We sell field equipment from a catalogue to police forces, road authorities and land managers. They ask for a small fixed-wing surveillance drone that one person can carry, launch and fly.

1. Volume: 300 aircraft a year.
2. One person throws it by hand and lands it on its belly on grass. No catapult and no runway.
3. Take-off mass 2.5 kg.
4. Half an hour in the air on one charge at 40 km/h or more.
5. Span no more than 2.2 m. Packed for a car, no piece longer than 1 m; rigged with one hand tool.
6. Steady live video. The camera looks ahead, 90° to either side, straight down, and at least 20° above the horizon, with nothing of the aircraft in the picture.
7. It survives a 4 g pull-out.
8. It works from -5 to 40 °C and in light rain.
9. It takes three items that we stock: battery, 145 x 49 x 26 mm, 400 g, 11.1 V, 5 Ah, XT60 plug; autopilot, 81.5 x 50 x 15.5 mm, plugs on top; camera, 28 mm wide and high, 22 mm deep without its M12 lens, 48 g with it.
10. The motor stays off until it is armed on the ground, and a separate radio link can stop it in flight. A fault in the video equipment must not take the flight controls with it.
11. The battery is changed without tools. Camera and control actuators are changed with hand tools, without cutting the airframe.
12. Airframe parts and assembly, without electronics, under €700. Tooling under €60,000 in all.
13. We have an assembly hall, a paint booth and an electronics bench. Our regular suppliers cover sheet metal, castings, laminating, machining, plastics and foam moulding, rapid prototyping, laser cutting, wood, textiles, rubber and circuit boards.

The designer's answer:

**A clear view ahead, and 1 m of car boot**

The camera needs the nose, so the propeller goes to the tail; in front, it would turn through the picture. A conventional tail wants an arm of two and a half to three mean chords. With a mean chord near 280 mm that is 700 to 840 mm behind the wing, and the fuselage outgrows 1 m unless the boom unplugs too. I drop the tail. Sweep, a reflexed section and washout give pitch stability, two elevons steer, and two fixed fins steady yaw.

I take a span of 1,950 mm, which gives about 0.55 m² of wing. At 2.5 kg that is 45 N/m²; with a lift coefficient of 0.9 it stalls near 9 m/s, within reach of a throw that the motor takes over. The hand holds two belly pockets, 64 mm apart, under the balance point. Their rear ends lie about 200 mm ahead of the blades, which pass the hand as it lets go: I set the autopilot to hold the motor still until they are clear; its delay is to be tested.

The body keeps short wing roots, and the panels plug on 213 mm from the centre line. The longest packed piece is then a panel, 762 mm along the span and 890 mm from corner to corner; the main joiner is 779 mm, and the body 757 mm with its blades folded.

**Carrying 4 g through a cranked wing**

At 4 g the lift is 4 x 2.5 x 9.81 = 98 N. Each panel takes 36 N, centred 327 mm outside the joint, so the joint carries 11.8 N·m. A 12 x 10 mm carbon tube has a section modulus of 88 mm³ and sees 134 MPa. A 6 x 4 mm tube behind it stops the panel from twisting.

A straight tube cannot run on to the tip: the leading edge sweeps back across it about 585 mm out. So the main socket ends at 390 mm, and a printed knuckle passes the load to an 8 x 6 mm spar swept by 21°. Outside the knuckle about 25 N acts 254 mm away: 6.35 N·m on 34.4 mm³, or 185 MPa.

Two screws and a small aluminium link hold each panel on. The electrical plug mates as the panel slides home, and its socket floats by 0.5 mm so that the pins carry no wing load.

**Foam, because of the tooling budget**

Laminated shells need hours of hand work each, too much for €700. Injection tools for panels this long would break the €60,000. Steam-moulded polypropylene foam needs ten aluminium moulds, which leaves a little under €6,000 for each. It asks for draft and pockets that open one way, so the body parts at the level of the main joiner, and each shell holds half of the tube's seat. The wings are cored from below and closed by glued covers. Walls are 5 mm, with 6 mm in the belly. I choose a dense grade, about 150 g/l, to resist dents, and pay for it in mass.

Small brackets are printed in nylon, which needs no tools at 300 a year. Floor and avionics trays, ribs and bulkhead are laser-cut plywood. The dome is polycarbonate drawn over a plug.

**Power, and blades that reach below the belly**

The pack holds 55.5 Wh. Radios, camera and autopilot take about 8 W. I estimate 70 W for the motor at 43 km/h, so half an hour uses (70 + 8) x 0.5 = 39 Wh, or 70 %. A 1,000 rpm/V motor gives 9.55 mN·m per ampere; the propeller's 0.28 N·m takes about 30 A. The motor's peak of 0.35 N·m takes 37 A, close under the controller's 40 A: I measure it on a full pack, and fit a larger controller if it runs hot.

The blades reach 140 mm from an axis only 66 mm above the skid's underside, so a fixed propeller could strike at every landing. I use folding blades. At 9,000 rpm an 8 g blade with its mass at 69 mm pulls 490 N. That bends its 3 mm shoulder screw to 330 MPa, so the screw is class 12.9. The 17 N of thrust goes from a turned aluminium cup into about 800 mm² of foam, 0.02 MPa.

Each elevon is 424 mm long and about 50 mm deep. At 19 m/s, with a hinge coefficient of 0.5, it needs 0.12 N·m. The servo's rated 0.2 N·m, through a 15 mm arm and a 20 mm horn, gives 0.27 N·m before friction. The hinge is filament tape. The servo is screwed to a cover under the wing and comes out with it.

**A camera at the centre of its dome**

Pan and tilt axes cross at the dome's centre, so the lens looks squarely through the wall. Pan covers ±90°, tilt 30° up to 90° down. With 30 g allowed for a heavier lens, tilt needs 0.05 N·m at 4 g against 0.08 N·m rated. A bearing carries the head on the pan axis; on the tilt axis a bearing on one side and the servo's own shaft on the other share the camera. Leads hang in loops; a slip ring buys nothing over half a turn. Four rubber dampers separate the head from the bulkhead.

**Air in, rain out**

The electronics need air, so the body cannot be sealed. A scoop in the hatch and two chin vents let air in; it leaves past the motor, and through the video transmitter's own fan duct. A trap under the scoop pipes its rain out through the belly, and baffles turn the chin vents' rain down to drain holes. A gasket under the hatch would need more squeeze than its small magnets give. Instead the hatch lies on a coaming 6 mm above a gutter with four 5 mm drains.

**Wiring, assembly and service**

One power board measures and splits the supply. Flight electronics and video equipment have separate fuses, and no converter feeds both. The throttle pulse passes a gate that opens only with the arming switch closed and the termination receiver's line high. No two sockets on the board are alike.

Wings, electronics stack, motor and camera head are built on the bench. The stack, motor and bulkhead go into the lower shell, the upper shell is glued on, and the plugs are pushed in through the hatch. The camera head, gasket, dome and collar follow, then the wings. The battery slides on hook-and-loop strips to set the balance; 10 mm moves it by 1.4 mm. Its power plug faces up in the opening.

**Check against the brief**

One change is open and holds up the release: the lighter foam, which the model below doesn't have yet.

- Volume: moulded foam and untooled small pieces suit 300 a year.
- Hand launch and belly landing: to be tested. At the estimated mass below, stall rises to 9.8 m/s.
- Mass: missed. I estimate 2.96 kg with cables. A lighter foam grade is the first remedy. The mouldings fill 9.0 litres, so to save 0.46 kg it may weigh 99 g/l at the most. It dents sooner and weakens the glued seats, which have to be tried in it first.
- Half an hour at 40 km/h: to be tested; the motor power is an estimate. A fast cruise at 100 W ends sooner.
- Span: met, 1,950 mm. Packed: met, 890 mm from corner to corner of a panel. Rigging: met, four screws and one key.
- Steady video: not shown. The dampers' natural frequency has to be worked out against the propeller's speed, and the picture tested in flight.
- View: not shown yet. An 8 mm lens on the usual 1/3-inch sensor sees 17° to each side and 21° into the corners. Looking abeam or down, it would have only 14° past a collar 6 mm behind its axis. So the dome has a 20 mm skirt, and the collar starts 18 mm behind the axis. A corner ray from the rim of the front glass, 7 mm off the axis and 26.5 mm inside the collar's edge, passes there 7 + 26.5 x 0.375 = 17 mm off. That clears the collar by 1 mm, on an assumed sensor. The stocked camera's sensor and the head's aiming error have to be added; if they use up the 1 mm, the skirt must grow.
- 4 g: to be tested. At 2.96 kg the joiner sees 159 MPa and the spar 219 MPa. The nylon knuckle and the glued foam seats have the least in hand. Printed nylon breaks near 48 MPa at room temperature: for a factor of 1.5 the knuckle may see 48 / 1.5 = 32 MPa. With 1.8 mm walls and a 6 mm web it would see near 44 MPa. Its walls are 2.6 mm and its web 9 mm, at least 1.44 times as thick, which leaves 44 / 1.44 = 31 MPa. That is only 3 % inside, on an estimate, so the stress has to be worked out on the knuckle as drawn, against the strength of hot nylon. Nylon weakens in a black wing under the sun, so the knuckle must also be loaded hot.
- Temperature and rain: to be tested. I expect about 60 °C in the video transmitter on a 40 °C day.
- Stocked items: met; all three fit. The battery passes an opening 168 mm long ahead of the main sleeve and over 80 mm wide, the autopilot keeps 3 mm from that sleeve, and the camera's 28 mm sit in a 28.4 mm cradle.
- Arming, remote stop and separate supplies: provided for in the circuit, to be tested on the first board.
- Service: met. The battery needs no tools; camera and servos come out with screws.
- Cost: not costed. Foam moulds, printed brackets, laser-cut plywood and bought tubes serve it. Before release, tooling has to be added up against €60,000, and parts and assembly hours against €700.

The fins sit close behind the balance point, so yaw stability is weak. The body turns the nose out of the wind: its side height, squared and summed along its length, is 0.0092 m³, and times π/2 and 0.8 that makes 0.0116 m³ per radian, as a moment over dynamic pressure. Fins of 0.0185 m² each that end at the trailing edge would give back only 0.0045. So they stand 205 mm above the thrust line and sweep back past the propeller, 39 mm outside its tips. With 0.039 m² each, a lift slope of 1.6 and an arm of 140 mm they give 2 x 0.039 x 1.6 x 0.14 = 0.0175 m³. That leaves 0.006 on the stable side, which is little, and the body's wake is not counted. I look at that first in flight.

The size of the fins costs about 50 g and brings the balance 4 mm aft, to about 6 % of the mean chord ahead of the neutral point. The battery can go 30 mm forward on its strips to win that back.

design.py (build123d, millimetres) builds the pieces and their assembly, and ends with product, the parts list, where each made piece names the folder of its shop programs. Its other words: bodies: what moves as one, the first standing still; joins: how the copies of a body hold; joints: a tree, each at 0 in the pose drawn; holds_by: the pair that keeps a setting, or hand, or load; stops: copies that meet at the end of a range; loops: pins that close a linkage; cables: drawn only; order: each copy with the way it comes from, and how far; show: about six seconds of the product at work; flexes: a piece that bends as the hinge; in_place: wound, tied or threaded where it sits; yearly: how many are made in a year; spec: the ratings, loads, sizes and flows of such a product; drives: what moves each axis; tools: tool points with their payload; balances: it walks, flies, swims or balances. Part 1 of 4:

FILE: design.py
from bisect import bisect
from functools import cache
from itertools import accumulate
from math import atan, copysign, cos, degrees, hypot, pi, radians, sin, sqrt, tan

from build123d import *

# The aircraft's own frame: origin at the dome's centre, x forward, y along the left wing, z up.
# The body's shells part at z = 0, where the main joiner and the thrust line lie.

SPAN, LENGTH = 1950, 750
SIDES = (1, -1)  # left, right
DRAFT, BODY_WALL, WING_WALL = 2, 5, 5  # foam mouldings; the belly is 6 thick
RUN_OUT = 40  # open channels run so far past the skin, out of the mould
PLY, FIT = 3, 0.2  # plywood sheet; play of printed and laser-cut pieces

# Fuselage: x, half width, belly, back, fullness of the section
NOSE_X, TAIL_X, BELLY_Z = -34, -560, -64
BODY_ROWS = [(TAIL_X, 31, -29, 30, 2.1), (-552, 37, -34, 36, 2.1), (-525, 48, -39, 43, 2.2), (-475, 65, -50, 52, 2.2), (-395, 88, -65, 64, 2.2),
             (-315, 98, -69, 69, 2.2), (-235, 97, -68, 72, 2.2), (-165, 88, -65, 73, 2.2), (-105, 79, -63, 71, 2.2), (-55, 69, -62, 66, 2.1), (NOSE_X, 59, -59, 59, 2)]
BAY_ROWS = [*BODY_ROWS[:-1], (-22, 59, -59, 59, 2)]  # toward the nose the bay tapers more gently than the skin

# Wing: y, leading edge x, trailing edge x, leading edge z, trailing edge z, thickness
JOINT_Y, RIB = 213, 2
STUB_TRAILING_Z, TRAILING_EDGE, CAMBER = -12, 3, 1.6  # reflexed section
WING_ROWS = [(56, -110, -542, 0, -12, 42), (80, -146, -548, 0, -12, 42), (96, -182, -551, 0, -12, 42), (118, -202, -554, 0, -12, 42), (160, -218, -560, 0, -12, 42),
             (JOINT_Y, -235, -565, 0, -12, 42), (260, -250, -567, -3, -12, 40), (330, -253, -568, -8, -13, 38), (400, -260, -569, -14, -13, 37), (460, -284, -579, -19, -14, 35),
             (560, -333, -602, -24, -15, 31), (760, -432, -648, -33, -17, 24), (860, -483, -671, -37, -18, 20), (915, -518, -683, -39, -18, 16),
             (950, -552, -691, -37, -19, 12), (968, -582, -694, -34, -20, 9), (SPAN / 2, -612, -695, -30, -20, 6)]
BLEND_ROWS = [(56, 18), (80, 16), (96, 7), (118, 1.5), (150, 0), (SPAN / 2, 0)]  # y, and how far the wing's nose swells into the fuselage
SEAM = (1.2, 0.8)  # width, depth
PANEL_SEAM_Y, PANEL_SEAM_END_X = 435, -508  # across the wing's back at its crank
ROOT_SEAM = [(-400, 87), (-366, 93), (-300, 102), (-260, 105), (-232, 105)]  # along the wing's root
NOSE_SEAM_X = -95  # over the nose's back

# Fin: x, half thickness, top edge, fullness
FIN_Y, FIN_FOOT_Z = 183, -16
FIN_ROWS = [(-690, 2.5, 198, 5), (-645, 3, 205, 4.5), (-590, 3.6, 200, 4), (-522, 5, 170, 3.4), (-475, 6, 134, 3), (-430, 6.5, 97, 3), (-384, 6.5, 61, 3), (-350, 6, 37, 3), (-324, 5, 18, 3)]
FIN_HEEL_X, FIN_TONGUE = -591, (-377, 82, 8, 11)  # tongue: x, length, width, floor z
FIN_BLEND = [(-540, 0), (-510, 5), (-455, 8), (-395, 8), (-365, 5), (-345, 0)]  # x, and how far its foot flares into the wing
FIN_SOLE = 3.4  # the flare's rim is sunk flush into the shell

# Hatch and bays; outlines are left halves
HATCH_FOOT_Z, HATCH_GAP = 38, 0.4
HATCH_SEAT_Z, COAMING_PLAY = 42, 0.6  # the hatch lies on a coaming, and its rim hangs down outside it
GUTTER, GUTTER_Z = 6, 36  # round the coaming, under the hatch's gap: width, floor
SCUPPERS, SCUPPER_D, SCUPPER_FALL, SCUPPER_LENGTH = [(-167, 61), (-454, 40.5)], 5, 12, 25  # from the gutter's corners out through the flanks
SCUPPER_BOSS, SCUPPER_BOSS_Z = (14, 30), 27
SCUPPER_SEAT_Y, SCUPPER_SEAT_Z, SCUPPER_SEAT = 52, 35, (8, 20)  # where the tail's flank is flat, the rear ones end in a moulded step
HATCH_FRONT_X, HATCH_REAR_X = -136, -490
HATCH_SIDE = [(-161, 62), (-260, 65), (-360, 62), (-458, 41)]
OPENING = [(-168, 50), (-360, 52), (-410, 43), (-458, 29)]
BAY_X = (-488, -60)
LEDGE_LAP, LEDGE_X = 5, -440  # the ledge under the hatch is so much larger than the hatch, and behind that station reaches the skin
LEDGE_Z, SHELF_Z, WELL_Z, FLOOR_Z, BILGE_Z = 32, -24, -25, -42, -58
BEARERS, BEARER_Y = [(-160, 64), (-270, 50), (-380, 36)], 20  # under the floor tray: x, length
PEGS, PEG_D = [(-390, -BEARER_Y), (-138, BEARER_Y)], 7  # they set the floor tray, and with it the autopilot, along the keel
FINGER_X, FINGER_Y, FINGER_Z, FINGER_POCKET = -347, 32, -49.5, (64, 48)  # under the balance point, for the throw: inner wall, ceiling
STUB_CELLS = [[(-198, 96), (-226, 140), (-247, 192), (-279, 192), (-279, 96)], [(-293, 98), (-293, 183), (-333, 172), (-333, 98)],
              [(-357, 94), (-357, 203), (-441, 203), (-441, 80)]]
STUB_ROOFS = [(-245, 156, 7), (-399, 166, 4)]  # the cells stay low under the pitot tube and the fin: x, from y, ceiling
VIDEO, VIDEO_AT, VIDEO_Z = (40, 36, 14), (-313, 75), -13  # the video transmitter fills the middle window, and blows through it
STUB_WINDOWS = [(-245, 62, -10, 16), (VIDEO_AT[0], VIDEO[1] + 0.6, VIDEO_Z - 0.3, VIDEO_Z + VIDEO[2] + 0.3), (-386, 52, -9, 8)]  # from the bay into each cell: x, length, floor, ceiling
HATCH_HOLLOW = [(-146, 22), (-168, 52), (-350, 54), (-408, 44)]
STEP_X = -465  # behind it the trailing edge belongs to the upper shell
SCOOP_X, SCOOP_NOSE_X, SCOOP_WIDTH, SCOOP_FLOOR_Z, SCOOP_LIP_Z = -432, -345, 46, 42, 53
SCOOP_OUTLET_X, SCOOP_OUTLET = -439.5, (18, 38)
SCOOP_PAD_X, SCOOP_PAD = -430, (52, 48)  # under the scoop the hatch reaches down into the opening
TRAP_X, TRAP_WIDTH, TRAP_WALL, TRAP_FLOOR_Z, TRAP_FALL, TRAP_WEIR_Z = (-455, -424), 44, 1, 11.5, 2.5, 22  # the rain trap under that outlet
TRAP_PIPE_AT, TRAP_PIPE, TRAP_PIPE_Z = (-442.5, 18), (6, 4), -54
TRAP_CLIP_Y, TRAP_CLIP, TRAP_BARB = 10, (5, 1.2), 0.5  # on the rear sleeve: width, wall
GRIP_FRONT, GRIP_REAR, GRIP_WIDTH = (-218, 23, 63), (-292, 11, 71), 9
PULL_X, PULL_Z, PULL = -476, 47, (9, 26, 2)
PULL_HEIGHT, PULL_WEB, PULL_HEAD = 16, 3, (8, 22, 2.5)  # the fingertips hook under its head
MAGNET_D, MAGNET_H = 8, 3
MAGNETS = [(x, side * y) for x, y in ((-215, 52), (-466, 22)) for side in SIDES]  # in the coaming, 120 and more from the compass
CHIN_VENT, CHIN_VENT_Y = [(-60, 1), (-38, 1), (-39, -14)], 59
CHIN_DUCT, CHIN_DUCT_Z = [(-47, CHIN_VENT_Y), (-47, 61), (-54, 64), (-70, 67), (-70, CHIN_VENT_Y)], -12  # from each vent past the bulkhead into the bay
BAFFLE_X, BAFFLE_Y, BAFFLE_T = -80, 52, 5  # behind each duct: the air turns inward, and its rain runs down to the bilge
DRAINS_X, DRAIN_D = (-140, -402), 7  # in the bilge
VIDEO_OUTLET, VIDEO_OUTLET_D = (-313, 150), 16  # for the air that cools the video transmitter
SKID_X, SKID = -272, (230, 46, 2)

# Joiners and spars, carbon tube: outside, bore
MAIN_X, REAR_X = -345, -450
REAR_Z = -3  # the rear joiner lies low, under the valley of the wing's root
MAIN_JOINER, MAIN_SLEEVE, MAIN_END_Y = (12, 10), (14, 12.2), 390
REAR_JOINER, REAR_SLEEVE, REAR_END_Y = (6, 4), (8, 6.2), 285
SPAR, SPAR_ROOT, SPAR_TIP = (8, 6), Vector(-370, 330, -2.5), Vector(-574, 850, -23)
KNUCKLE_Y, KNUCKLE_WALL, KNUCKLE_WEB = 330, 2.6, 9
KNUCKLE_ROOM = [(MAIN_X + 10, KNUCKLE_Y - 2), (MAIN_X + 10, MAIN_END_Y + 4), (SPAR_ROOT.X - 34, MAIN_END_Y + 4), (SPAR_ROOT.X - 6, KNUCKLE_Y - 6)]

# The wing is cored out from below between webs, and closed by a cover
WING_HOLLOW = [(-256, 222), (-268, 262), (-271, 330), (-278, 400), (-302, 460), (-495, 846), (-602, 846), (-497, 440), (-508, 222)]
WEBS_Y, WEB, COVER_LAP = (400, 700), 6, 6
ROOT_BLOCK_X, ROOT_BLOCK = -273, 29  # solid round lock and plug, from the main socket to here, and so far out from the joint
RIB_WINDOWS = [(-395, 1, 66, 16), (-492, -8, 52, 8)]  # x, z, length, height

# Wing lock and wing plug
LOCK_X, LOCK_PITCH, LOCK_WIDTH, LOCK_FLOOR_Z, LOCK_SEAT_Z, LOCK_LENGTH, LINK_T, LINK_SLOT = -314, 32, 13, 9, 22, 48, 2, 1.6
WING_PLUG_X, WING_PLUG = -286, (14, 16, 7)
WING_PINS, WING_PIN, PIN_LEAD_IN = [(x, 0) for x in (-4, 0, 4)], (2, 5), 0.5
ROOT_SOCKET, SOCKET_FLOAT = (17, 12, 10), 0.5  # its body behind the rib, and its play to each side
LEAD_D = 2.2  # servo and signal leads

# Elevons and their linkage; the hinge frame has x forward, y outward along the hinge, and its origin at the horn
HINGE_X, HINGE_Y, HINGE_SWEEP = -549, 574, 15
ELEVON_IN, ELEVON_OUT, ELEVON_GAP, ELEVON_BEVEL, ELEVON_THROW = -138, 286, 2, 27, 20
TAPE_AHEAD, TAPE_BEHIND, TAPE_T = 36, 14, 0.15  # it bends freely over the gap, by 1.3 % at full throw
STIFFENER_X, STIFFENER_D = -17, 2
HORN_HEIGHT, HORN_BASE_X, HORN_BASE, HORN_SEAT_Z, BACKPLATE_Z = 20, -24, (17, 15, 2), -4, -12
HORN_SCREWS, HORN_POST_D = [(HORN_BASE_X, side * 4.5) for side in SIDES], 4.2
SERVO_X, SERVO_Z, SERVO_ARM, ARM_T = 104, -3, 15, 2
WING_SERVO, WING_SERVO_LUG_Z, WING_SERVO_GAP = (23, 12, 25), -7, 5  # case length, width, height
SERVO_BAY, SERVO_BAY_AT = (34, 52), (SERVO_X + (WING_SERVO[0] - WING_SERVO[1]) / 2, -19)
WING_SERVO_LUG_T, WING_SERVO_HOLES, WING_SERVO_PLAY = 2, 28, 0.3  # the case stands clear of the foam
SERVO_COVER, SERVO_FRAME_H, SERVO_FRAME_DRAFT = (39, 57, 1.6), 6, 6
SERVO_POST, SERVO_WEB, COVER_SPIGOT = 4.8, 1.5, (20, 2)  # on the cover: the posts that the lugs are screwed to, the web between them, the spigot's length and height
COVER_SCREWS, COVER_DRAINS, COVER_DRAIN_D = [(a * 16.5, b * 13.5) for a in SIDES for b in SIDES], (28, 46), 4
EXTENSION, EXTENSION_AT, EXTENSION_DEPTH = (10, 4.4, 12), (103, -42, -11.5), 7  # the socket that the servo plugs into, at its mouth
PIN_D, CLEVIS, CLEVIS_THREAD, ROD_D = 1.6, (16, 6, 4.4), 7, 1.8
ROD_LENGTH, ROD_THREAD = 84, (2, 10)

# Nose
DOME_R, DOME_WALL, DOME_SKIRT, DOME_FLARE, DOME_LIP_R = 55, 1, 20, 0.4, 57.2  # the skirt keeps the collar out of the picture straight down and abeam
COLLAR_R, COLLAR_BORE_R, COLLAR_FRONT_X, COLLAR_SCREW_X = 59, 57.5, -18, -29
GASKET_T, GASKET_GAP, GASKET_R = 4, 2.7, (53, 57)  # closed-cell foam, squeezed by a third
RING_GROOVE_R, RING_FLANGE, RING_LAND = 55.3, 2, 12  # the ring is hollow between its screws
RING_BORE_R, NOSE_BORE_R, RING_BOSS = 51, 52.5, (6, 47.5)  # boss: diameter, radius of its end
BULKHEAD_X, BULKHEAD_R = -52, 56  # front face
BULKHEAD_KEY_Y, BULKHEAD_KEY_Z, BULKHEAD_KEY = 6, -52.6, 12  # a key of the lower shell holds the camera's horizon level
DAMPER, DAMPER_STUD, DAMPERS = (8, 8), 8, [(side * 26, z) for z in (30, -26) for side in SIDES]

# Camera head, about the dome's centre
PAN_RANGE, TILT_RANGE, TILT_POSE = (-90, 90), (-30, 90), 20  # tilt counts downward
CAMERA, CAMERA_BACK_X, LENS_D, HOOD_D, LENS_X = (22, 28, 28), -12, 18, 22, 34
CAMERA_SCREWS = [(9, 9), (-9, -9)]
CRADLE_WALL, CRADLE_HALF = 2.5, 18.5
YOKE_IN, YOKE_OUT, YOKE_HALF_X, BRIDGE_Z, BRIDGE_T = 19.5, 25.5, 7, 21.5, 3
HEAD_SERVO, HEAD_SERVO_AXIS, HEAD_SERVO_LUG, HEAD_SERVO_HOLES = (23.5, 8, 17), 4.5, (5, 1.2), 28
SPLINE_D, SPLINE_H, SPLINE_BORE = 3.96, 5.5, 3.9  # the servo's 25 serrations bite into a reamed bore; drawn as their mean circle
PAN_BEARING, PAN_BEARING_Z, PAN_SERVO_Z = (8, 10.6, 16, 5), 25, 32  # bearing 688
TILT_BEARING, TILT_SERVO_Y = PAN_BEARING, 20.5
AXLE_D, AXLE_BORE, AXLE_LENGTH, AXLE_HEAD, AXLE_CHAMFER = 7.97, 6, 11, (10, 1), 0.3
CAMERA_PLUG, CAMERA_PLUG_AT, CAMERA_PLUG_DEPTH = (5, 4, 7), (-4, 5), 3  # JST GH, in the camera's open underside
TIE_LUG, TIE_LUG_Z, TIE_Y, TIE = (4, 11.5, 2.5), -22.8, -11.5, (2.5, 0.8)  # the camera's lead is tied under a lug of the cradle
BASE_X, BASE_T = BULKHEAD_X + DAMPER[1], 3
BASE_WINDOW, BASE_WINDOW_Z, PAN_SCREW_SINK = (30, 28), 4, 1.8
HEAD_LEAD_D, LEAD_GRIP = 1.6, 0.2  # silicone leads; the tie and the guides squeeze them
GUIDE, GUIDE_MOUTH = (4, 4.4), 1  # the leads snap into their guides: length, width
BASE_GUIDE, YOKE_GUIDE = (3, 6.5, 46), (17, 14.5)  # beside the pan axis, and ahead of the yoke's bridge
HEAD_SOCKET_AT, HEAD_SOCKET, HEAD_SOCKET_FLANGE, HEAD_SOCKET_NUT, HEAD_PLUG = (38, -14), (8, 10), (10.5, 1.5), (10, 2), (9, 12)  # in the bulkhead
DESICCANT, DESICCANT_Z = (30, 16, 5), -34
PILOT_D = 1.7  # for thread-forming screws of 2.2

# Motor, cup and propeller; their own z points aft
MOTOR_X, MOTOR_D, MOTOR_LENGTH, MOTOR_SHAFT = -520, 35, 36, 5  # 3536 outrunner
MOTOR_HOLES = [(9.5, 0), (-9.5, 0), (0, 12.5), (0, -12.5)]  # motor face: M3 in pairs 19 and 25 apart
MOTOR_BEARING, MOTOR_BEARINGS_Z = (MOTOR_SHAFT, 11, 4), (0.5, 24)
CUP_D, CUP_WALL, CUP_DEPTH, CUP_FLOOR, CUP_FLANGE = 42, 1.5, 24, 3, (54, 2)
CUP_WINDOW_D, CUP_WINDOW_R, COWL_BORE_R = 9, 12.5, 23
CUP_FLATS = 44  # they key the cup in the foam
AIRWAY_X, AIRWAY = -507, (54, 62, 16)  # past both sides of the cup to the motor's bell
PROP_SEAT, PROP_THREAD, DRIVE_PIN_R, DRIVE_PIN_D = 56, 6, 6, 2
HUB, PIVOT_R, PIVOT_D, BLADE_ROOT = (48, 14, 10), 19, 3, 8
PIVOT_HEAD, PIVOT_THREAD = (5, 2.5), (2, 4)  # shoulder screws, plain through both cheeks and the blade's eye
PROP_D, PROP_PITCH, PROP_ANGLE = 280, 152, 15
BLADE_ROWS = [(24, 8, 6), (34, 12, 4.6), (48, 20, 3.6), (66, 26, 3), (88, 26, 2.4), (110, 22, 1.8), (128, 17, 1.4), (PROP_D / 2, 8, 1)]  # radius, chord, thickness
SPINNER, BLADE_BOSS_R, BLADE_HEEL = (14, 18), 3.5, 6

# Equipment in the bays
BATTERY, BATTERY_X = (145, 49, 26), -216  # here the aircraft balances about 6 % of the mean chord ahead of its neutral point
BATTERY_STRIP, BATTERY_STRIP_Y = (120, 10, 2), 18.5
BATTERY_Z = FLOOR_Z + PLY + BATTERY_STRIP[2]
STRAP_WIDTH, STRAP_T = 20, 1.2
FLOOR_TRAY_X, FLOOR_TRAY = -265, (304, 72)
CLIPS_X, CLIP_Y, CLIP, CLIP_WALL = (-175, -245), 31, (12, 9, 5), 0.8  # they keep the long leads beside the battery's way out
BOARD_X, BOARD, WIRE_HOLE, SPACER_H, STANDOFF_H = -378, (72, 84, 1.6), 4.4, 5, 20
STACK = [(x, y) for x in (-360, -410) for y in (30, -30)]
BOARD_Z = FLOOR_Z + PLY + SPACER_H
TRAY_X, TRAY, TRAY_Z = -396, (80, 50), BOARD_Z + BOARD[2] + STANDOFF_H  # as wide as the autopilot, which is set flush with its edges
TRAY_WINDOW, TRAY_BAR = (40, 30), (10, 70)
AUTOPILOT, PAD, PAD_PITCH = (81.5, 50, 15.5), (14, 14, 3), (60, 32)
AUTOPILOT_BOARD, AUTOPILOT_BOARD_Z = (78, 46, 1.6), 9.9
AUTOPILOT_Z = TRAY_Z + PLY + PAD[2]
RAIL_X, RAIL = 34, {"servo supply": -17.78, "right elevon": -12.7, "pan": -2.54, "tilt": 2.54, "left elevon": 12.7, "throttle": 17.78}  # 2.54 mm servo rail
PORTS = {"satellite": (18, -7.6), "telemetry": (6, -18), "receiver": (-8, -18), "airspeed": (6, 18), "power": (-8, 18)}
SERVO_PLUG, SIGNAL_PLUG, PLUG_DEPTH, PLUG_GRIP = (8, 2.5, 14), (8, 4, 7), 4, 0.06
ESC, ESC_X = (48, 26, 11), -448
XT60, XT60_AT, XT60_DEPTH, XT60_POLES = (16, 8, 16), (-316, -38), 7, 7.2
XT60_FLANGE, XT60_SCREWS, XT60_RISE, POST_H = (34, 12, 3), [(side * 12.5, 0) for side in SIDES], 9, 40  # XT60E for panels, on two posts under the hatch
XT60_Z = FLOOR_Z + PLY + POST_H + XT60_RISE
RECEIVER, RECEIVER_AT = (40, 18, 8), (-245, -56)
TERMINATOR, TERMINATOR_AT = (30, 18, 7), (-88, -32)
AIRSPEED, AIRSPEED_AT = (22, 18, 8), (-219, 50)
RADIO, RADIO_AT = (40, 36, 10), (-197, -58)
VIDEO_SINK, VIDEO_FAN, VIDEO_FAN_X = (2.5, 0.8, 7), (25, 25, 7), -6  # gap, fin and height of its covered heat sink; its own fan
VIDEO_LUG, VIDEO_SCREWS = (13, 28, 1.5), [(-29, side * 10) for side in SIDES]  # under the hatch's opening
VIDEO_TRAY, VIDEO_TRAY_X, VIDEO_BOSS = (45, 28, 1.5), -10.5, (6, 7)
GPS, GPS_X, GPS_Z = (44, 12), -100, 56
# Pads of the power board, from its middle; its sockets stand along both edges, clear of the avionics tray: x, side, JST series and poles.
# No two sockets are alike, so each lead fits only its own
BOARD_PADS = {"battery plus": (30, 2), "battery minus": (30, -12), "motor plus": (-9, 2), "motor minus": (-9, -12)}
BOARD_SOCKETS = {"pulses": (-29, 1, "PH4"), "autopilot": (-15.5, 1, "PH6"), "video": (-3, 1, "PH3"), "head": (11, 1, "PH7"),
                 "throttle": (-31, -1, "PH2"), "servo supply": (-21, -1, "XH2"), "arming": (1, -1, "XH3"), "termination": (14, -1, "PH5")}
BOARD_SOCKET_Y, JST_WALL, JST_PROUD = 38, 0.5, 2
JST = {"PH": (2, 3.9, 4.5, 6), "XH": (2.5, 4.9, 5.75, 7)}  # pitch, length beyond the pins, width, height

# Fittings on the skin
SWITCH_AT, SWITCH_SEAT_Z = (-80, -42), 50
ANTENNA_AT, ANTENNA_SEAT_Z, ANTENNA_LENGTH, ANTENNA_LEAN, SMA_D = (-390, 139), 19, 125, 15, 6.35  # SMA, 1/4-36
ANTENNA_PLATE, ANTENNA_PLATE_Z, SMA_NUT = (22, 2), 15, (8, 2)  # the plate's top
PITOT_AT, PITOT_LENGTH, PITOT_D, PITOT_BLOCK = (-252, 168, 14), 95, 5, (16, 9, 13)
HOSE_D, HOSE_PITCH, HOSE_INLET, HOSE_FALL = 3.5, 6, (-219, 109), 28
GLAND_Y, GLAND, GLAND_Z, GLAND_FLANGE = 106, 13, 6, (19, 1)  # it closes the skin round the hoses

FOOT = (Align.CENTER, Align.CENTER, Align.MIN)
HEAD = (Align.CENTER, Align.CENTER, Align.MAX)


# ---------------------------------------------------------------- the skin

def row_at(rows, at):
    """The row at that station, on curves that pass through the given rows and never overshoot them."""
    k = min(max(bisect([r[0] for r in rows], at) - 1, 0), len(rows) - 2)
    step = rows[k + 1][0] - rows[k][0]
    t = (at - rows[k][0]) / step

    def rate(i, column):
        i = min(max(i, 0), len(rows) - 2)
        return (rows[i + 1][column] - rows[i][column]) / (rows[i + 1][0] - rows[i][0])

    def slope(i, column):
        before, after = rate(i - 1, column), rate(i, column)
        return 2 * before * after / (before + after) if before * after > 0 else 0

    return (at, *((1 + 2 * t) * (1 - t) ** 2 * rows[k][c] + t * (1 - t) ** 2 * step * slope(k, c)
                  + t * t * (3 - 2 * t) * rows[k + 1][c] + t * t * (t - 1) * step * slope(k + 1, c) for c in range(1, len(rows[0]))))


def even_rows(rows, start, end, count):
    """Rows at even steps along the outline, for a loft without bulges."""
    fine = [row_at(rows, start + (end - start) * k / 2000) for k in range(2001)]
    run = [0, *accumulate(hypot(b[0] - a[0], b[1] - a[1]) for a, b in zip(fine, fine[1:]))]
    return [fine[0], *(fine[bisect(run, run[-1] * k / count)] for k in range(1, count)), fine[-1]]


def foil_z(row, share, side):
    """Height of the wing's upper (1), middle (0) or lower (-1) line at that share of the chord."""
    y, _, _, nose_z, tail_z, thick = row
    half = 5 * (thick - 1) * (0.2969 * sqrt(share) - 0.126 * share - 0.3516 * share**2 + 0.2843 * share**3 - 0.1036 * share**4)  # NACA four-digit thickness
    half += TRAILING_EDGE / 2 * share + row_at(BLEND_ROWS, y)[1] * 4.8 * sqrt(share) * (1 - share) ** 4
    return nose_z + (tail_z - nose_z) * share + CAMBER * thick * share * (1 - share) ** 2 + side * half


def wing_point(x, y, side=1):
    row = row_at(WING_ROWS, abs(y))
    return Vector(x, y, foil_z(row, (row[1] - x) / (row[1] - row[2]), side))


def foil_points(row, count=12):
    """From the trailing edge over the top, round the nose and back."""
    shares = [((k / count) ** 2, copysign(1, -k)) for k in range(-count, count + 1)]
    return [Vector(row[1] + (row[2] - row[1]) * s, row[0], foil_z(row, s, side)) for s, side in shares]


def wing_loft(start, end, count):
    sections = []
    for row in even_rows(WING_ROWS, start, end, count):
        points = foil_points(row)
        sections.append(Wire([Edge.make_spline(points, parameters=list(range(len(points)))), Edge.make_line(points[-1], points[0])]))
    return Solid.make_loft(sections)


def oval(x, half, low, high, fullness, count=24):
    """A closed section across x, widest at z = 0."""
    bulge = lambda v: copysign(abs(v) ** (2 / fullness), v)
    turns = [2 * pi * (k + 0.5) / count for k in range(count)]
    points = [Vector(x, half * bulge(sin(t)), (-low if cos(t) > 0 else high) * bulge(-cos(t))) for t in turns]
    return Wire([Edge.make_spline(points, periodic=True, parameters=list(range(count + 1)))])


def fuselage(start, end, wall=0, count=24, rows=BODY_ROWS):
    return Solid.make_loft([oval(x, half - wall, low + wall, high - wall, fullness) for x, half, low, high, fullness in even_rows(rows, start, end, count)])


@cache
def stub_skin():
    return wing_loft(WING_ROWS[0][0], JOINT_Y - RIB, 12)


@cache
def body_skin():
    with BuildPart() as skin:
        add([fuselage(TAIL_X, NOSE_X), stub_skin(), stub_skin().mirror(Plane.XZ)])
        split(bisect_by=Plane.XY.offset(BELLY_Z))
    return skin.part


@cache
def body_room():
    return fuselage(*BAY_X, BODY_WALL, 10, BAY_ROWS)


@cache
def wing_skin():
    return wing_loft(JOINT_Y + RIB, SPAN / 2, 40)


def hinge_frame():
    inner, outer = (wing_point(HINGE_X - along * tan(radians(HINGE_SWEEP)), HINGE_Y + along) for along in (-90, 240))
    along = (outer - inner).normalized()
    forward = along.cross(Vector(0, 0, 1)).normalized()
    return Plane(inner + along * (90 / along.Y), x_dir=forward, z_dir=forward.cross(along))


HINGE = hinge_frame()
SPAR_WAY = (SPAR_TIP - SPAR_ROOT).normalized()


def on_hinge(x, y, z=0):
    return HINGE.from_local_coords((x, y, z))


def on_skin(x, y, side):
    spot = on_hinge(x, y)
    return wing_point(spot.X, spot.Y, side)


STIFFENER_ENDS = [on_skin(STIFFENER_X, y, 0) - Vector(0, 0, 1) for y in (ELEVON_IN + 12, ELEVON_OUT - 12)]
WING_LEAD = [Vector(WING_PLUG_X, JOINT_Y + WING_PLUG[1], 0), Vector(WING_PLUG_X, 255, 0), Vector(-318, 400, -8),
             *(on_hinge(EXTENSION_AT[0], EXTENSION_AT[1] - EXTENSION[2] - back, EXTENSION_AT[2]) for back in (24, 0))]


def servo_cover_plane():
    """Where the servo's cover meets its frame."""
    x, y = SERVO_BAY_AT
    aft, middle, fore = (HINGE.to_local_coords(on_skin(x + dx, y, -1)).Z for dx in (-20, 0, 20))
    along = on_hinge(40, 0, fore - aft) - on_hinge(0, 0)
    return Plane(on_hinge(x, y, middle + SERVO_COVER[2]), x_dir=along, z_dir=along.cross(HINGE.y_dir))


SERVO_COVER_PLANE = servo_cover_plane()


# ---------------------------------------------------------------- tools that pockets are cut with

def sided(vector, side):
    return Vector(vector.X, side * vector.Y, vector.Z)


def both_sides(half):
    return [*half, *((x, -y) for x, y in reversed(half))]


def pocket(outline, start, end, corner=4, draft=DRAFT, plane=Plane.XY):
    """A prism from height start to end that narrows by its draft."""
    with BuildPart() as tool:
        with BuildSketch(plane.offset(start)) as plan:
            Polygon(*outline, align=None)
            if corner:
                fillet(plan.vertices(), corner)
        extrude(amount=abs(end - start), dir=plane.z_dir * copysign(1, end - start), taper=draft)
    return tool.part


def oblong(x, y, length, width):
    return [(x + a * length / 2, y + b * width / 2) for a, b in ((1, 1), (-1, 1), (-1, -1), (1, -1))]


def bore(start, end, d):
    start, end = Vector(start), Vector(end)
    return Solid.make_cylinder(d / 2, (end - start).length, Plane(start, z_dir=end - start))


def core_pin(x, y, start, end, d):
    """An upright hole through the foam; it narrows toward its end, where the mould's halves shut."""
    height = abs(end - start)
    return Solid.make_cone(d / 2, d / 2 - height * tan(radians(2 * DRAFT)), height, Plane((x, y, start), z_dir=(0, 0, end - start)))


def groove(start, end, d, opening, depth=40):
    """A round-bottomed groove, open upward (1) or downward (-1)."""
    start, end = Vector(start), Vector(end)
    with BuildPart() as tool:
        with BuildSketch(Plane(start, x_dir=Vector(0, 0, opening).cross(end - start), z_dir=end - start)):
            with Locations((0, depth / 2)):
                SlotCenterToCenter(depth, d, rotation=90)
        extrude(amount=(end - start).length)
    return tool.part


def hatch_prism(grow, draft, start=GUTTER_Z, end=85):
    front, rear = HATCH_SIDE[0], HATCH_SIDE[-1]
    side = [(x, y + grow) for x, y in HATCH_SIDE]
    with BuildPart() as tool:
        with BuildSketch(Plane.XY.offset(start)):
            with BuildLine():
                for way in SIDES:
                    left = [(x, way * y) for x, y in side]
                    ThreePointArc(left[0], left[1], left[2])
                    TangentArc(left[2], left[3], tangent=(-1, -way * 0.08))
                ThreePointArc(side[0], (HATCH_FRONT_X + grow, 0), (front[0], -front[1] - grow))
                ThreePointArc(side[-1], (HATCH_REAR_X - grow, 0), (rear[0], -rear[1] - grow))
            make_face()
        extrude(amount=end - start, dir=(0, 0, 1), taper=draft)
    return tool.part


def coaming(play=0):
    return hatch_prism(play - GUTTER, DRAFT, end=HATCH_SEAT_Z)


def scuppers():
    """The mouth of each, and the way up it to the gutter."""
    way = Vector(0, -cos(radians(SCUPPER_FALL)), sin(radians(SCUPPER_FALL)))
    return [(sided(Vector(*at, GUTTER_Z + SCUPPER_D / 2 - 0.3) - way * SCUPPER_LENGTH, side), sided(way, side)) for at in SCUPPERS for side in SIDES]


def baffles(half):
    """In the upper (1) or the lower shell (-1)."""
    return [pocket(oblong(BAFFLE_X, way * (BAFFLE_Y + 20), BAFFLE_T, 40), 0, half * 80, corner=2, draft=-DRAFT) for way in SIDES]


def gland_seat(play=0):
    return pocket(oblong(HOSE_INLET[0], GLAND_Y, GLAND - play, GLAND - play), GLAND_Z, 45, corner=3, draft=-2 * DRAFT)


def hose_axis(k, along):
    """A point on the way of one hose through its gland, so far in from the skin."""
    return wing_point(*HOSE_INLET) + Vector(HOSE_PITCH * (0.5 - k), -along * cos(radians(HOSE_FALL)), -along * sin(radians(HOSE_FALL)))


def body_seams():
    """Along both wing roots, and over the nose."""
    with BuildPart() as root:
        with BuildSketch(Plane.XY.offset(5)):
            with BuildLine():
                inner, outer = ([(x, y + way * SEAM[0] / 2) for x, y in ROOT_SEAM] for way in (-1, 1))
                for edge in (inner, outer):
                    Spline(*edge)
                for end in (0, -1):
                    Line(inner[end], outer[end])
            make_face()
        extrude(amount=40, dir=(0, 0, 1))
        add(stub_skin().moved(Pos(0, 0, -SEAM[1])), mode=Mode.SUBTRACT)
    with BuildPart() as nose:
        with Locations((NOSE_SEAM_X, 0, 0)):
            Box(SEAM[0], 180, 80, align=FOOT)
        add(fuselage(NOSE_SEAM_X - 5, NOSE_SEAM_X + 5, SEAM[1], 2), mode=Mode.SUBTRACT)
    return [root.part, mirror(root.part, Plane.XZ), nose.part]


def lower_share(draft=0):
    """What of the body's skin belongs to the lower shell."""
    flank = [(x, row_at(BODY_ROWS, x)[1] + 2) for x in (STEP_X, -495, -525, -545)]
    return pocket(both_sides([(0, JOINT_Y + 10), (STEP_X, JOINT_Y + 10), *flank, (TAIL_X - 10, 36)]), 0, BELLY_Z - 10, corner=0, draft=draft)


def seam_rooms():
    """Seats and channels that lie half in each shell."""
    along_x = lambda start, end, r: bore((start, 0, 0), (end, 0, 0), 2 * r)
    across = lambda x, d: bore((x, -JOINT_Y - RUN_OUT, 0), (x, JOINT_Y + RUN_OUT, 0), d)
    halves = lambda outline, height: [pocket(outline, 0, half * height / 2, corner=0, draft=2 * DRAFT) for half in SIDES]
    flange_x = MOTOR_X + CUP_DEPTH
    key = pocket(oblong(BULKHEAD_X, BULKHEAD_KEY_Y, 20, BULKHEAD_KEY), BULKHEAD_KEY_Z, BELLY_Z, corner=0, draft=-1)
    flats = pocket(oblong(flange_x, 0, 20, CUP_FLATS), -CUP_FLANGE[0], CUP_FLANGE[0], corner=0, draft=0)
    rooms = [along_x(NOSE_X + RUN_OUT, BULKHEAD_X - 1, NOSE_BORE_R), along_x(BULKHEAD_X, BULKHEAD_X - PLY, BULKHEAD_R) - key, along_x(BULKHEAD_X - 1, BULKHEAD_X - 16, 47),
             along_x(flange_x + 14, flange_x - 1, CUP_D / 2 - CUP_WALL), along_x(flange_x, flange_x - CUP_FLANGE[1], CUP_FLANGE[0] / 2) & flats,
             along_x(flange_x - 1, MOTOR_X - 1, CUP_D / 2 + 0.05), along_x(MOTOR_X, TAIL_X - RUN_OUT, COWL_BORE_R), *halves(oblong(AIRWAY_X, 0, *AIRWAY[:2]), AIRWAY[2]),
             across(MAIN_X, MAIN_SLEEVE[0] + 0.1), across(WING_PLUG_X, 5)]
    length, depth, height = ROOT_SOCKET
    for way in SIDES:
        rooms += halves(oblong(WING_PLUG_X, way * (JOINT_Y - RIB - depth / 2), length + 2 * SOCKET_FLOAT + 0.8, depth + 0.8), height + 2 * SOCKET_FLOAT)
    return rooms


def rear_seat(half):
    """The rear sleeve drops into a groove of the lower shell (-1), and the upper shell (1) caps it."""
    ends, d = [(REAR_X, way * (JOINT_Y + RUN_OUT), REAR_Z) for way in SIDES], REAR_SLEEVE[0] + 0.1
    return bore(*ends, d) if half > 0 else groove(*ends, d, 1, REAR_SLEEVE[0])


@cache
def stub_cells():
    """The hollows of the wing roots and their windows to the bay; the antenna keeps its boss."""
    roofs = [pocket(oblong(x, y + 30, 92, 60), ceiling, 60, corner=0, draft=0) for x, y, ceiling in STUB_ROOFS]
    cells = [(pocket(outline, -50, 50, draft=0) - roofs) & stub_skin().moved(Pos(0, 0, -WING_WALL)) & stub_skin().moved(Pos(0, 0, WING_WALL)) for outline in STUB_CELLS]
    cells = [cell + pocket(oblong(x, 80, length, 44), floor, ceiling, corner=0, draft=0) for cell, (x, length, floor, ceiling) in zip(cells, STUB_WINDOWS)]
    return [*cells[:-1], cells[-1] - bore((*ANTENNA_AT, ANTENNA_PLATE_Z), (*ANTENNA_AT, 50), ANTENNA_PLATE[0] + 2), *(mirror(cell, Plane.XZ) for cell in cells)]


def lock_pocket(way):
    return pocket(oblong(LOCK_X, way * JOINT_Y, LOCK_WIDTH + FIT, LOCK_LENGTH + FIT), LOCK_FLOOR_Z, 45, corner=3, draft=-1)


def fin_blend(seat=False):
    """The fin's flared foot, or the seat that it lies in."""
    sections = []
    for x, flare in even_rows(FIN_BLEND, FIN_BLEND[0][0], FIN_BLEND[-1][0], 8):
        _, half, top, fullness = row_at(FIN_ROWS, x)
        low = wing_point(x, FIN_Y).Z + 0.3
        high, sole = low + 1 + 1.5 * flare, low - FIN_SOLE
        inner = half * (1 - (max(high, 0) / top) ** fullness) ** (1 / fullness) - 0.6
        outer = inner + 0.2 + flare
        if seat:
            sections.append(Wire.make_polygon([(x, side * (outer + FIT / 2), z) for side, z in ((1, sole), (1, high + 3), (-1, high + 3), (-1, sole))]))
        else:
            left, right = ([Vector(x, side * y, z) for y, z in ((inner, high), (inner, low + 0.2), (outer, low), (outer, sole))] for side in SIDES)
            rim = Wire.make_polygon([left[2], left[3], right[3], right[2]], close=False)
            sections.append(Wire([Edge.make_bezier(*left[:3]), *rim.edges(), Edge.make_bezier(*right[2::-1]), Edge.make_line(right[0], left[0])]))
    return Solid.make_loft(sections)


@cache
def upper_shell_tools():
    """What the mould forms from above, and what from below."""
    x, length, width, floor = FIN_TONGUE
    above = [hatch_prism(0, -1) - coaming(), *(bore((*at, HATCH_SEAT_Z - MAGNET_H), (*at, 50), MAGNET_D) for at in MAGNETS),
             bore((*SWITCH_AT, SWITCH_SEAT_Z), (*SWITCH_AT, 80), 13),
             pocket(oblong(*PITOT_AT[:2], *PITOT_BLOCK[:2]), PITOT_AT[2], 45, corner=0, draft=-1),
             groove(Vector(PITOT_AT) + (0, 0, 4), Vector(PITOT_AT) + (40, 0, 4), PITOT_D + 0.1, 1),
             gland_seat(), *body_seams()]
    for way in SIDES:
        above += [lock_pocket(way), pocket(oblong(x, way * FIN_Y, length, width), floor, 45, corner=0, draft=-1), Pos(0, way * FIN_Y, 0) * fin_blend(seat=True),
                  pocket(oblong(SCUPPERS[-1][0], way * (SCUPPER_SEAT_Y + SCUPPER_SEAT[1] / 2), *SCUPPER_SEAT), SCUPPER_SEAT_Z, 60, corner=2, draft=-DRAFT)]
    kept = [hatch_prism(LEDGE_LAP, -DRAFT, LEDGE_Z), pocket(both_sides([(LEDGE_X, 120), (TAIL_X, 120)]), LEDGE_Z, 90, corner=0, draft=-DRAFT), bore((GPS_X, 0, GPS_Z), (GPS_X, 0, 90), GPS[0] - 8),
            bore((*SWITCH_AT, SWITCH_SEAT_Z - 12), (*SWITCH_AT, 90), 20), *baffles(1),
            *(pocket(oblong(at.X, at.Y, *SCUPPER_BOSS), SCUPPER_BOSS_Z, 90, corner=3, draft=-DRAFT) for at in (mouth + way * SCUPPER_LENGTH / 2 for mouth, way in scuppers()))]
    opening = pocket(both_sides(OPENING), 10, HATCH_SEAT_Z + 4, corner=10) - [bore((*at, 0), (*at, 60), MAGNET_D + 6) for at in MAGNETS[:2]]
    below = [body_room() - kept, *stub_cells(), *seam_rooms(), rear_seat(1), opening,
             bore((*SWITCH_AT, 10), (*SWITCH_AT, SWITCH_SEAT_Z + 2), 8.1), core_pin(*ANTENNA_AT, ANTENNA_PLATE_Z - 3, ANTENNA_SEAT_Z + 10, 12)]
    return above, below


@cache
def lower_shell_tools():
    pad = lambda outline, top: pocket(outline, top, -80, corner=2, draft=-DRAFT)
    shelf = lambda at, length, width: pad(oblong(*at, length - 8, width - 4), SHELF_Z)
    fingers = lambda way, wall: oblong(FINGER_X, way * (FINGER_Y + FINGER_POCKET[1] / 2), *(side + 2 * wall for side in FINGER_POCKET))
    kept = [pad(oblong(SKID_X, 0, 500, 200), BILGE_Z), pad(oblong(ESC_X - 12, 0, ESC[0] + 16, ESC[1] - 4), WELL_Z),
            *(pad(oblong(x, way * BEARER_Y, length, 10), FLOOR_Z) for x, length in BEARERS for way in SIDES), pad(oblong(*XT60_AT, XT60[0], XT60_FLANGE[1]), FLOOR_Z),
            *(bore((*at, FLOOR_Z - 1), (*at, FLOOR_Z + PLY), PEG_D) for at in PEGS), *(pad(fingers(way, BODY_WALL + 2), FINGER_Z + WING_WALL) for way in SIDES),
            shelf(RECEIVER_AT, *RECEIVER[:2]), shelf(AIRSPEED_AT, *AIRSPEED[:2]), shelf(TERMINATOR_AT, *TERMINATOR[:2]), shelf(RADIO_AT, *RADIO[:2]),
            pad(oblong(VIDEO_AT[0], VIDEO_AT[1] + VIDEO_SCREWS[0][0] + VIDEO_BOSS[0] / 2 + 0.3 + 25, VIDEO_TRAY[1] - 4, 50), VIDEO_Z - VIDEO_TRAY[2]), *baffles(-1)]
    vents = [pocket(CHIN_VENT, -way * CHIN_VENT_Y, -way * (JOINT_Y + RUN_OUT), corner=0, draft=0, plane=Plane.XZ) for way in SIDES]
    ducts = [pocket([(x, way * y) for x, y in CHIN_DUCT], CHIN_DUCT_Z, 1, corner=0, draft=-1) for way in SIDES]
    outlets = [core_pin(*VIDEO_OUTLET, 0, -30, VIDEO_OUTLET_D), core_pin(*TRAP_PIPE_AT, TRAP_PIPE_Z + 8, TRAP_PIPE_Z - 8, TRAP_PIPE[0] + 1.5),
               *(core_pin(x, 0, BILGE_Z + 5, BELLY_Z - 6, DRAIN_D) for x in DRAINS_X)]
    below = [pocket(fingers(way, 0), FINGER_Z, BELLY_Z - 10, corner=10, draft=-DRAFT) for way in SIDES]
    return [body_room() - kept, *stub_cells(), *seam_rooms(), rear_seat(-1), *vents, *ducts, *outlets], below


def hatch_tools():
    slope = Plane((SCOOP_X, 0, SCOOP_FLOOR_Z), x_dir=(SCOOP_NOSE_X - SCOOP_X, 0, 26), z_dir=(-26, 0, SCOOP_NOSE_X - SCOOP_X))
    scoop = pocket(both_sides([(SCOOP_NOSE_X, 3), (-385, 12), (-415, SCOOP_WIDTH / 2 - 1), (SCOOP_X, SCOOP_WIDTH / 2)]), SCOOP_FLOOR_Z - 1, 85, corner=0, draft=-4)
    above = [scoop.split(slope), pocket(oblong(PULL_X, 0, PULL[0] + FIT, PULL[1] + FIT), PULL_Z, 70, corner=3, draft=-1)]
    for way in SIDES:
        above.append(groove(*((x, way * y, z + GRIP_WIDTH / 2) for x, y, z in (GRIP_FRONT, GRIP_REAR)), GRIP_WIDTH, 1, 20))
    front, rear = (Vector(at) + (0, 0, GRIP_WIDTH / 2) for at in (GRIP_FRONT, GRIP_REAR))
    lap = (front - rear).normalized() * BODY_WALL
    beads = [groove(sided(front + lap, way), sided(rear - lap, way), GRIP_WIDTH + 2 * BODY_WALL, 1, 20) for way in SIDES]  # they keep the wall under the grooves
    bosses = [bore((*at, HATCH_FOOT_Z - 10), (*at, 80), MAGNET_D + 8) for at in MAGNETS[:2]]
    hollow = pocket(both_sides(HATCH_HOLLOW), HATCH_FOOT_Z - 5, 78, corner=12).split(slope.offset(-BODY_WALL), Keep.BOTTOM)
    below = [(hollow & body_room()) - [*beads, *bosses],
             coaming(COAMING_PLAY) - pocket(oblong(SCOOP_PAD_X, 0, *SCOOP_PAD), HATCH_SEAT_Z + 1, GUTTER_Z - 1),
             pocket(oblong(SCOOP_OUTLET_X, 0, *SCOOP_OUTLET), HATCH_FOOT_Z - 5, SCOOP_LIP_Z - 3, corner=2),
             *(bore((*at, HATCH_SEAT_Z - 5), (*at, HATCH_SEAT_Z + MAGNET_H), MAGNET_D) for at in MAGNETS)]
    return above, below


def cover_prism(play):
    """The outline of the wing's cover, less a play all round; it runs out at the root."""
    with BuildPart() as prism:
        with BuildSketch(Plane.XY.offset(-70)):
            Polygon(*WING_HOLLOW, align=None)
            offset(amount=COVER_LAP - play)
            with Locations(((WING_HOLLOW[0][0] + WING_HOLLOW[-1][0]) / 2, JOINT_Y)):
                Rectangle(WING_HOLLOW[0][0] - WING_HOLLOW[-1][0] - 2 * play, 16)
        extrude(amount=110, dir=(0, 0, 1))
    return prism.part


def wing_cells():
    """The hollow, less the webs and the seats of sockets, spar, knuckle, lock and servo."""
    across = Vector(SPAR_WAY.Y, -SPAR_WAY.X) * (SPAR[0] / 2 + 4)
    flat = lambda points: [(p.X, p.Y) for p in points]
    kept = [oblong(MAIN_X, 300, MAIN_SLEEVE[0] + 10, 200), oblong(REAR_X, JOINT_Y, REAR_SLEEVE[0] + 10, 2 * (REAR_END_Y - JOINT_Y + 6)), oblong((MAIN_X + ROOT_BLOCK_X) / 2, JOINT_Y, ROOT_BLOCK_X - MAIN_X, 2 * ROOT_BLOCK),
            *(oblong(-450, y, 500, WEB) for y in WEBS_Y),
            flat([SPAR_ROOT + across, SPAR_TIP + SPAR_WAY * 20 + across, SPAR_TIP + SPAR_WAY * 20 - across, SPAR_ROOT - across]),
            flat(on_hinge(*at) for at in oblong(SERVO_BAY_AT[0] - 2, SERVO_BAY_AT[1] - 3, SERVO_COVER[0] + 16, SERVO_COVER[1] + 18))]
    with BuildSketch() as knuckle_seat:
        Polygon(*KNUCKLE_ROOM, align=None)
        offset(amount=WING_WALL, kind=Kind.INTERSECTION)
    with BuildPart() as cells:
        with BuildSketch(Plane.XY.offset(-70)):
            Polygon(*WING_HOLLOW, align=None)
            for outline in kept:
                Polygon(*outline, align=None, mode=Mode.SUBTRACT)
            add(knuckle_seat.sketch, mode=Mode.SUBTRACT)
        extrude(amount=110, dir=(0, 0, 1))
        add(wing_skin().moved(Pos(0, 0, -WING_WALL)), mode=Mode.INTERSECT)
    return list(cells.part.solids())


@cache
def wing_cover_skin():
    return (cover_prism(0.3) & wing_skin()) - wing_skin().moved(Pos(0, 0, WING_WALL))


def servo_frame_seat():
    grown = 2 * SERVO_FRAME_H * tan(radians(SERVO_FRAME_DRAFT))
    return pocket(oblong(0, 0, *(side - grown + FIT for side in SERVO_COVER[:2])), SERVO_FRAME_H, -12, corner=3, draft=-SERVO_FRAME_DRAFT, plane=SERVO_COVER_PLANE)


def wing_cover_tools():
    return [], [servo_frame_seat()]


def panel_seam():
    nose_x = row_at(WING_ROWS, PANEL_SEAM_Y)[1] - 2
    floor = [(p.X, p.Z - SEAM[1]) for p in (wing_point(nose_x + (PANEL_SEAM_END_X - nose_x) * (k / 12) ** 2, PANEL_SEAM_Y) for k in range(13))]
    with BuildPart() as seam:
        with BuildSketch(Plane.XZ.offset(-PANEL_SEAM_Y)):
            with BuildLine():
                Spline(*floor)
                Polyline(floor[-1], (floor[-1][0], 25), (nose_x, 25), floor[0])
            make_face()
        extrude(amount=SEAM[0] / 2, both=True)
    return seam.part


@cache
def wing_tools():
    _, width, height = WING_SERVO
    case_x, case_y = SERVO_BAY_AT[0], -WING_SERVO_GAP - height / 2
    local = lambda outline, end, **how: pocket(outline, end, -45, plane=HINGE, **{"corner": 0, "draft": -DRAFT, **how})
    recess = (cover_prism(0) & wing_skin().moved(Pos(0, 0, -3))) - wing_skin().moved(Pos(0, 0, WING_WALL))
    below = [recess, *wing_cells(), groove((MAIN_X, JOINT_Y, 0), (MAIN_X, MAIN_END_Y, 0), MAIN_SLEEVE[0] + 0.1, -1),
             groove((REAR_X, JOINT_Y, REAR_Z), (REAR_X, REAR_END_Y, REAR_Z), REAR_SLEEVE[0] + 0.1, -1), groove(SPAR_ROOT, SPAR_TIP + SPAR_WAY, SPAR[0] + 0.1, -1),
             pocket(KNUCKLE_ROOM, SPAR_ROOT.Z + SPAR[0] / 2 + KNUCKLE_WALL + FIT, -40, corner=2, draft=-1),
             pocket(oblong(MAIN_X, (KNUCKLE_Y + MAIN_END_Y) / 2 + 1, 21, MAIN_END_Y - KNUCKLE_Y + 8), MAIN_SLEEVE[0] / 2 + KNUCKLE_WALL + FIT, -40, corner=2, draft=-1),
             pocket(oblong(WING_PLUG_X, JOINT_Y + WING_PLUG[1] / 2, *WING_PLUG[:2]), WING_PLUG[2] / 2, -40, corner=0, draft=-1),
             *(groove(a - (b - a).normalized() * 2, b + (b - a).normalized() * 2, 4 + k / 5, -1) for k, (a, b) in enumerate(zip(WING_LEAD, WING_LEAD[1:]))),
             servo_frame_seat(), local(oblong(*SERVO_BAY_AT, *SERVO_BAY), SERVO_Z - width / 2, corner=2),
             local(oblong(case_x, case_y, SERVO_BAY[0], height + 2), SERVO_Z + width / 2 + WING_SERVO_PLAY),
             local(oblong(case_x + 7, case_y - height / 2 - 6.5, 6, 15), SERVO_Z + 2),  # for the servo's lead
             local(oblong(EXTENSION_AT[0], EXTENSION_AT[1] - EXTENSION[2] / 2, EXTENSION[0] + FIT, EXTENSION[2] + FIT), EXTENSION_AT[2] + EXTENSION[1] / 2),
             local(oblong(SERVO_X, -0.5, 22, 9), 9, draft=-5)]
    return [lock_pocket(1), panel_seam()], below

@cache
def panel_skin():
    """The wing less the elevon's cut-out."""
    return wing_skin() - pocket(oblong(ELEVON_GAP / 2 - 50, (ELEVON_IN + ELEVON_OUT) / 2, 100, ELEVON_OUT - ELEVON_IN + 3), 20, -40, corner=0, draft=0, plane=HINGE)


@cache
def elevon_skin():
    edge, drop = -ELEVON_GAP / 2, 30
    with BuildPart() as skin:
        with BuildSketch(Plane(on_hinge(0, ELEVON_OUT), x_dir=HINGE.x_dir, z_dir=-HINGE.y_dir)):
            Polygon((edge, 10), (-100, 10), (-100, -drop), (edge - (drop - 2) * tan(radians(ELEVON_BEVEL)), -drop), (edge, -2), align=None)
        extrude(amount=ELEVON_OUT - ELEVON_IN)
        add(wing_skin(), mode=Mode.INTERSECT)
    return skin.part


def elevon_tools():
    seat = oblong(HORN_BASE_X, 0, HORN_BASE[0] + 0.6, HORN_BASE[1] + 0.6)
    above = [pocket(seat, HORN_SEAT_Z, 10, corner=2, draft=-DRAFT, plane=HINGE)]
    below = [pocket(seat, BACKPLATE_Z, -25, corner=2, draft=-DRAFT, plane=HINGE), groove(*STIFFENER_ENDS, STIFFENER_D + 0.1, -1, 15),
             *(bore(on_hinge(x, y, -15), on_hinge(x, y, HORN_SEAT_Z + 1), HORN_POST_D + FIT) for x, y in HORN_SCREWS)]
    return above, below


# ---------------------------------------------------------------- foam mouldings

def make_upper_shell():
    above, below = upper_shell_tools()
    with BuildPart() as shell:
        add(body_skin())
        add(lower_share(), mode=Mode.SUBTRACT)
        add([*above, *below], mode=Mode.SUBTRACT)
        add([bore(mouth, mouth + way * SCUPPER_LENGTH, SCUPPER_D) for mouth, way in scuppers()], mode=Mode.SUBTRACT)
    return shell.part


@cache
def lower_skin():
    return body_skin() & lower_share()


def make_lower_shell():
    above, below = lower_shell_tools()
    with BuildPart() as shell:
        add(lower_skin())
        add([*above, *below], mode=Mode.SUBTRACT)
    return shell.part


@cache
def hatch_skin():
    return body_skin() & hatch_prism(-HATCH_GAP, 1, HATCH_FOOT_Z)


def make_hatch():
    above, below = hatch_tools()
    with BuildPart() as hatch:
        add(hatch_skin())
        add([*above, *below], mode=Mode.SUBTRACT)
    return hatch.part


@cache
def make_left_wing():
    above, below = wing_tools()
    with BuildPart() as wing:
        add(panel_skin())
        add([*above, *below], mode=Mode.SUBTRACT)
    return wing.part


def make_right_wing():
    return mirror(make_left_wing(), Plane.XZ)


@cache
def make_left_elevon():
    above, below = elevon_tools()
    with BuildPart() as elevon:
        add(elevon_skin())
        add([*above, *below], mode=Mode.SUBTRACT)
    return elevon.part


def make_right_elevon():
    return mirror(make_left_elevon(), Plane.XZ)


@cache
def make_left_wing_cover():
    with BuildPart() as cover:
        add(wing_cover_skin())
        add(wing_cover_tools()[1], mode=Mode.SUBTRACT)
    return cover.part


def make_right_wing_cover():
    return mirror(make_left_wing_cover(), Plane.XZ)


def make_fin():
    """Its foot follows the wing's back; a tongue goes into the upper shell."""
    x, length, width, floor = FIN_TONGUE
    tail_x = row_at(WING_ROWS, FIN_Y)[2] - 1.5
    back = [(p.X, p.Z) for p in (wing_point(at, FIN_Y) for at in (-315, -350, -390, -430, -470, -510, -540, tail_x + 2))]
    with BuildPart() as foot:
        with BuildSketch(Plane.XZ):
            with BuildLine():
                Spline(*back)
                Polyline(back[-1], (tail_x, back[-1][1]), (tail_x, FIN_FOOT_Z), (FIN_HEEL_X, FIN_FOOT_Z), (FIN_ROWS[0][0] + 0.5, 210), (-700, 210), (-700, -70), (back[0][0], -70), back[0])
            make_face()
        extrude(amount=20, both=True)
        with Locations((x, 0, floor)):
            Box(length - FIT, width - FIT, 25, align=FOOT, mode=Mode.SUBTRACT)
    with BuildPart() as fin:
        add(Solid.make_loft([oval(at, half, -60, top, fullness) for at, half, top, fullness in even_rows(FIN_ROWS, FIN_ROWS[0][0], FIN_ROWS[-1][0], 18)]))
        add(foot.part, mode=Mode.SUBTRACT)
        add(fin_blend())
    return fin.part


# ---------------------------------------------------------------- flat pieces

def make_root_rib():
    """The wing's section at the joint, about the main joiner."""
    points = [(p.X - MAIN_X, p.Z) for p in foil_points(row_at(WING_ROWS, JOINT_Y), 16)]
    with BuildPart() as rib:
        with BuildSketch():
            with BuildLine():
                for k in range(0, len(points) - 2, 2):
                    ThreePointArc(*points[k:k + 3])
                Line(points[-1], points[0])
            make_face()
            Circle((MAIN_SLEEVE[0] + FIT) / 2, mode=Mode.SUBTRACT)
            with Locations((REAR_X - MAIN_X, REAR_Z)):
                Circle((REAR_SLEEVE[0] + FIT) / 2, mode=Mode.SUBTRACT)
            with Locations((WING_PLUG_X - MAIN_X, 0)):
                Rectangle(WING_PLUG[0] + 2 * SOCKET_FLOAT, WING_PLUG[2] + 2 * SOCKET_FLOAT, mode=Mode.SUBTRACT)
            with Locations((LOCK_X - MAIN_X, LOCK_SEAT_Z - FIT + 5)):
                Rectangle(LOCK_WIDTH + 2 * FIT, 10, mode=Mode.SUBTRACT)
            for x, z, length, height in RIB_WINDOWS:
                with Locations((x - MAIN_X, z)):
                    SlotOverall(length, height, mode=Mode.SUBTRACT)
        extrude(amount=RIB)
    return rib.part


def make_wing_link():
    with BuildPart() as link:
        with BuildSketch():
            RectangleRounded(LOCK_WIDTH, LOCK_LENGTH, 3)
            with Locations((0, -LOCK_PITCH / 2)):
                Circle(3.4 / 2, mode=Mode.SUBTRACT)
            with Locations((0, LOCK_PITCH / 2)):
                SlotCenterToCenter(LINK_SLOT, 3.4, rotation=90, mode=Mode.SUBTRACT)  # takes up the scatter of ribs and glue
        extrude(amount=LINK_T)
    return link.part


def make_bulkhead():
    """Its x runs along the left wing, its y upward."""
    with BuildPart() as bulkhead:
        with BuildSketch():
            Circle(BULKHEAD_R - FIT)
            with Locations((BULKHEAD_KEY_Y, BULKHEAD_KEY_Z + FIT / 2)):
                Rectangle(BULKHEAD_KEY + FIT, 10, align=(Align.CENTER, Align.MAX), mode=Mode.SUBTRACT)
            with Locations(HEAD_SOCKET_AT):
                Circle((HEAD_SOCKET[0] + FIT) / 2, mode=Mode.SUBTRACT)
            with Locations(*DAMPERS):
                Circle(3.4 / 2, mode=Mode.SUBTRACT)
        extrude(amount=PLY)
    return bulkhead.part


def make_floor_tray():
    with BuildPart() as tray:
        with BuildSketch():
            RectangleRounded(*FLOOR_TRAY, 5)
            with Locations((XT60_AT[0] - FLOOR_TRAY_X, XT60_AT[1])):
                RectangleRounded(XT60_FLANGE[0] + 4, XT60_FLANGE[1] + 2, 4)
                with Locations(*XT60_SCREWS):
                    Circle(3.4 / 2, mode=Mode.SUBTRACT)
            with Locations((PEGS[0][0] - FLOOR_TRAY_X, PEGS[0][1])):
                Circle((PEG_D + FIT) / 2, mode=Mode.SUBTRACT)
            with Locations((PEGS[1][0] - FLOOR_TRAY_X, PEGS[1][1])):
                SlotCenterToCenter(3, PEG_D + FIT, mode=Mode.SUBTRACT)
            with Locations((BATTERY_X - FLOOR_TRAY_X, 0)), GridLocations(0, BATTERY[1] + STRAP_T, 1, 2):
                SlotOverall(STRAP_WIDTH + 6, 3, mode=Mode.SUBTRACT)  # for the strap; the battery slides in it to set the balance
            with Locations(*((x - FLOOR_TRAY_X, y) for x, y in STACK)):
                Circle(3.4 / 2, mode=Mode.SUBTRACT)
            with GridLocations(73, 0, 4, 1):
                SlotOverall(63, 26, mode=Mode.SUBTRACT)
        extrude(amount=PLY)
    return tray.part


def make_avionics_tray():
    with BuildPart() as tray:
        with BuildSketch():
            RectangleRounded(*TRAY, 4)
            with Locations(*((x - TRAY_X, 0) for x, _ in STACK[::2])):
                RectangleRounded(*TRAY_BAR, 4)
            RectangleRounded(*TRAY_WINDOW, 6, mode=Mode.SUBTRACT)
            with Locations(*((x - TRAY_X, y) for x, y in STACK)):
                Circle(3.4 / 2, mode=Mode.SUBTRACT)
        extrude(amount=PLY)
    return tray.part


def make_belly_skid():
    with BuildPart() as skid:
        with BuildSketch():
            SlotOverall(*SKID[:2])
        extrude(amount=SKID[2])
    return skid.part


def make_dome_gasket():
    with BuildPart() as gasket:
        with BuildSketch():
            Circle(GASKET_R[1])
            Circle(GASKET_R[0], mode=Mode.SUBTRACT)
        extrude(amount=GASKET_T)
    return gasket.part
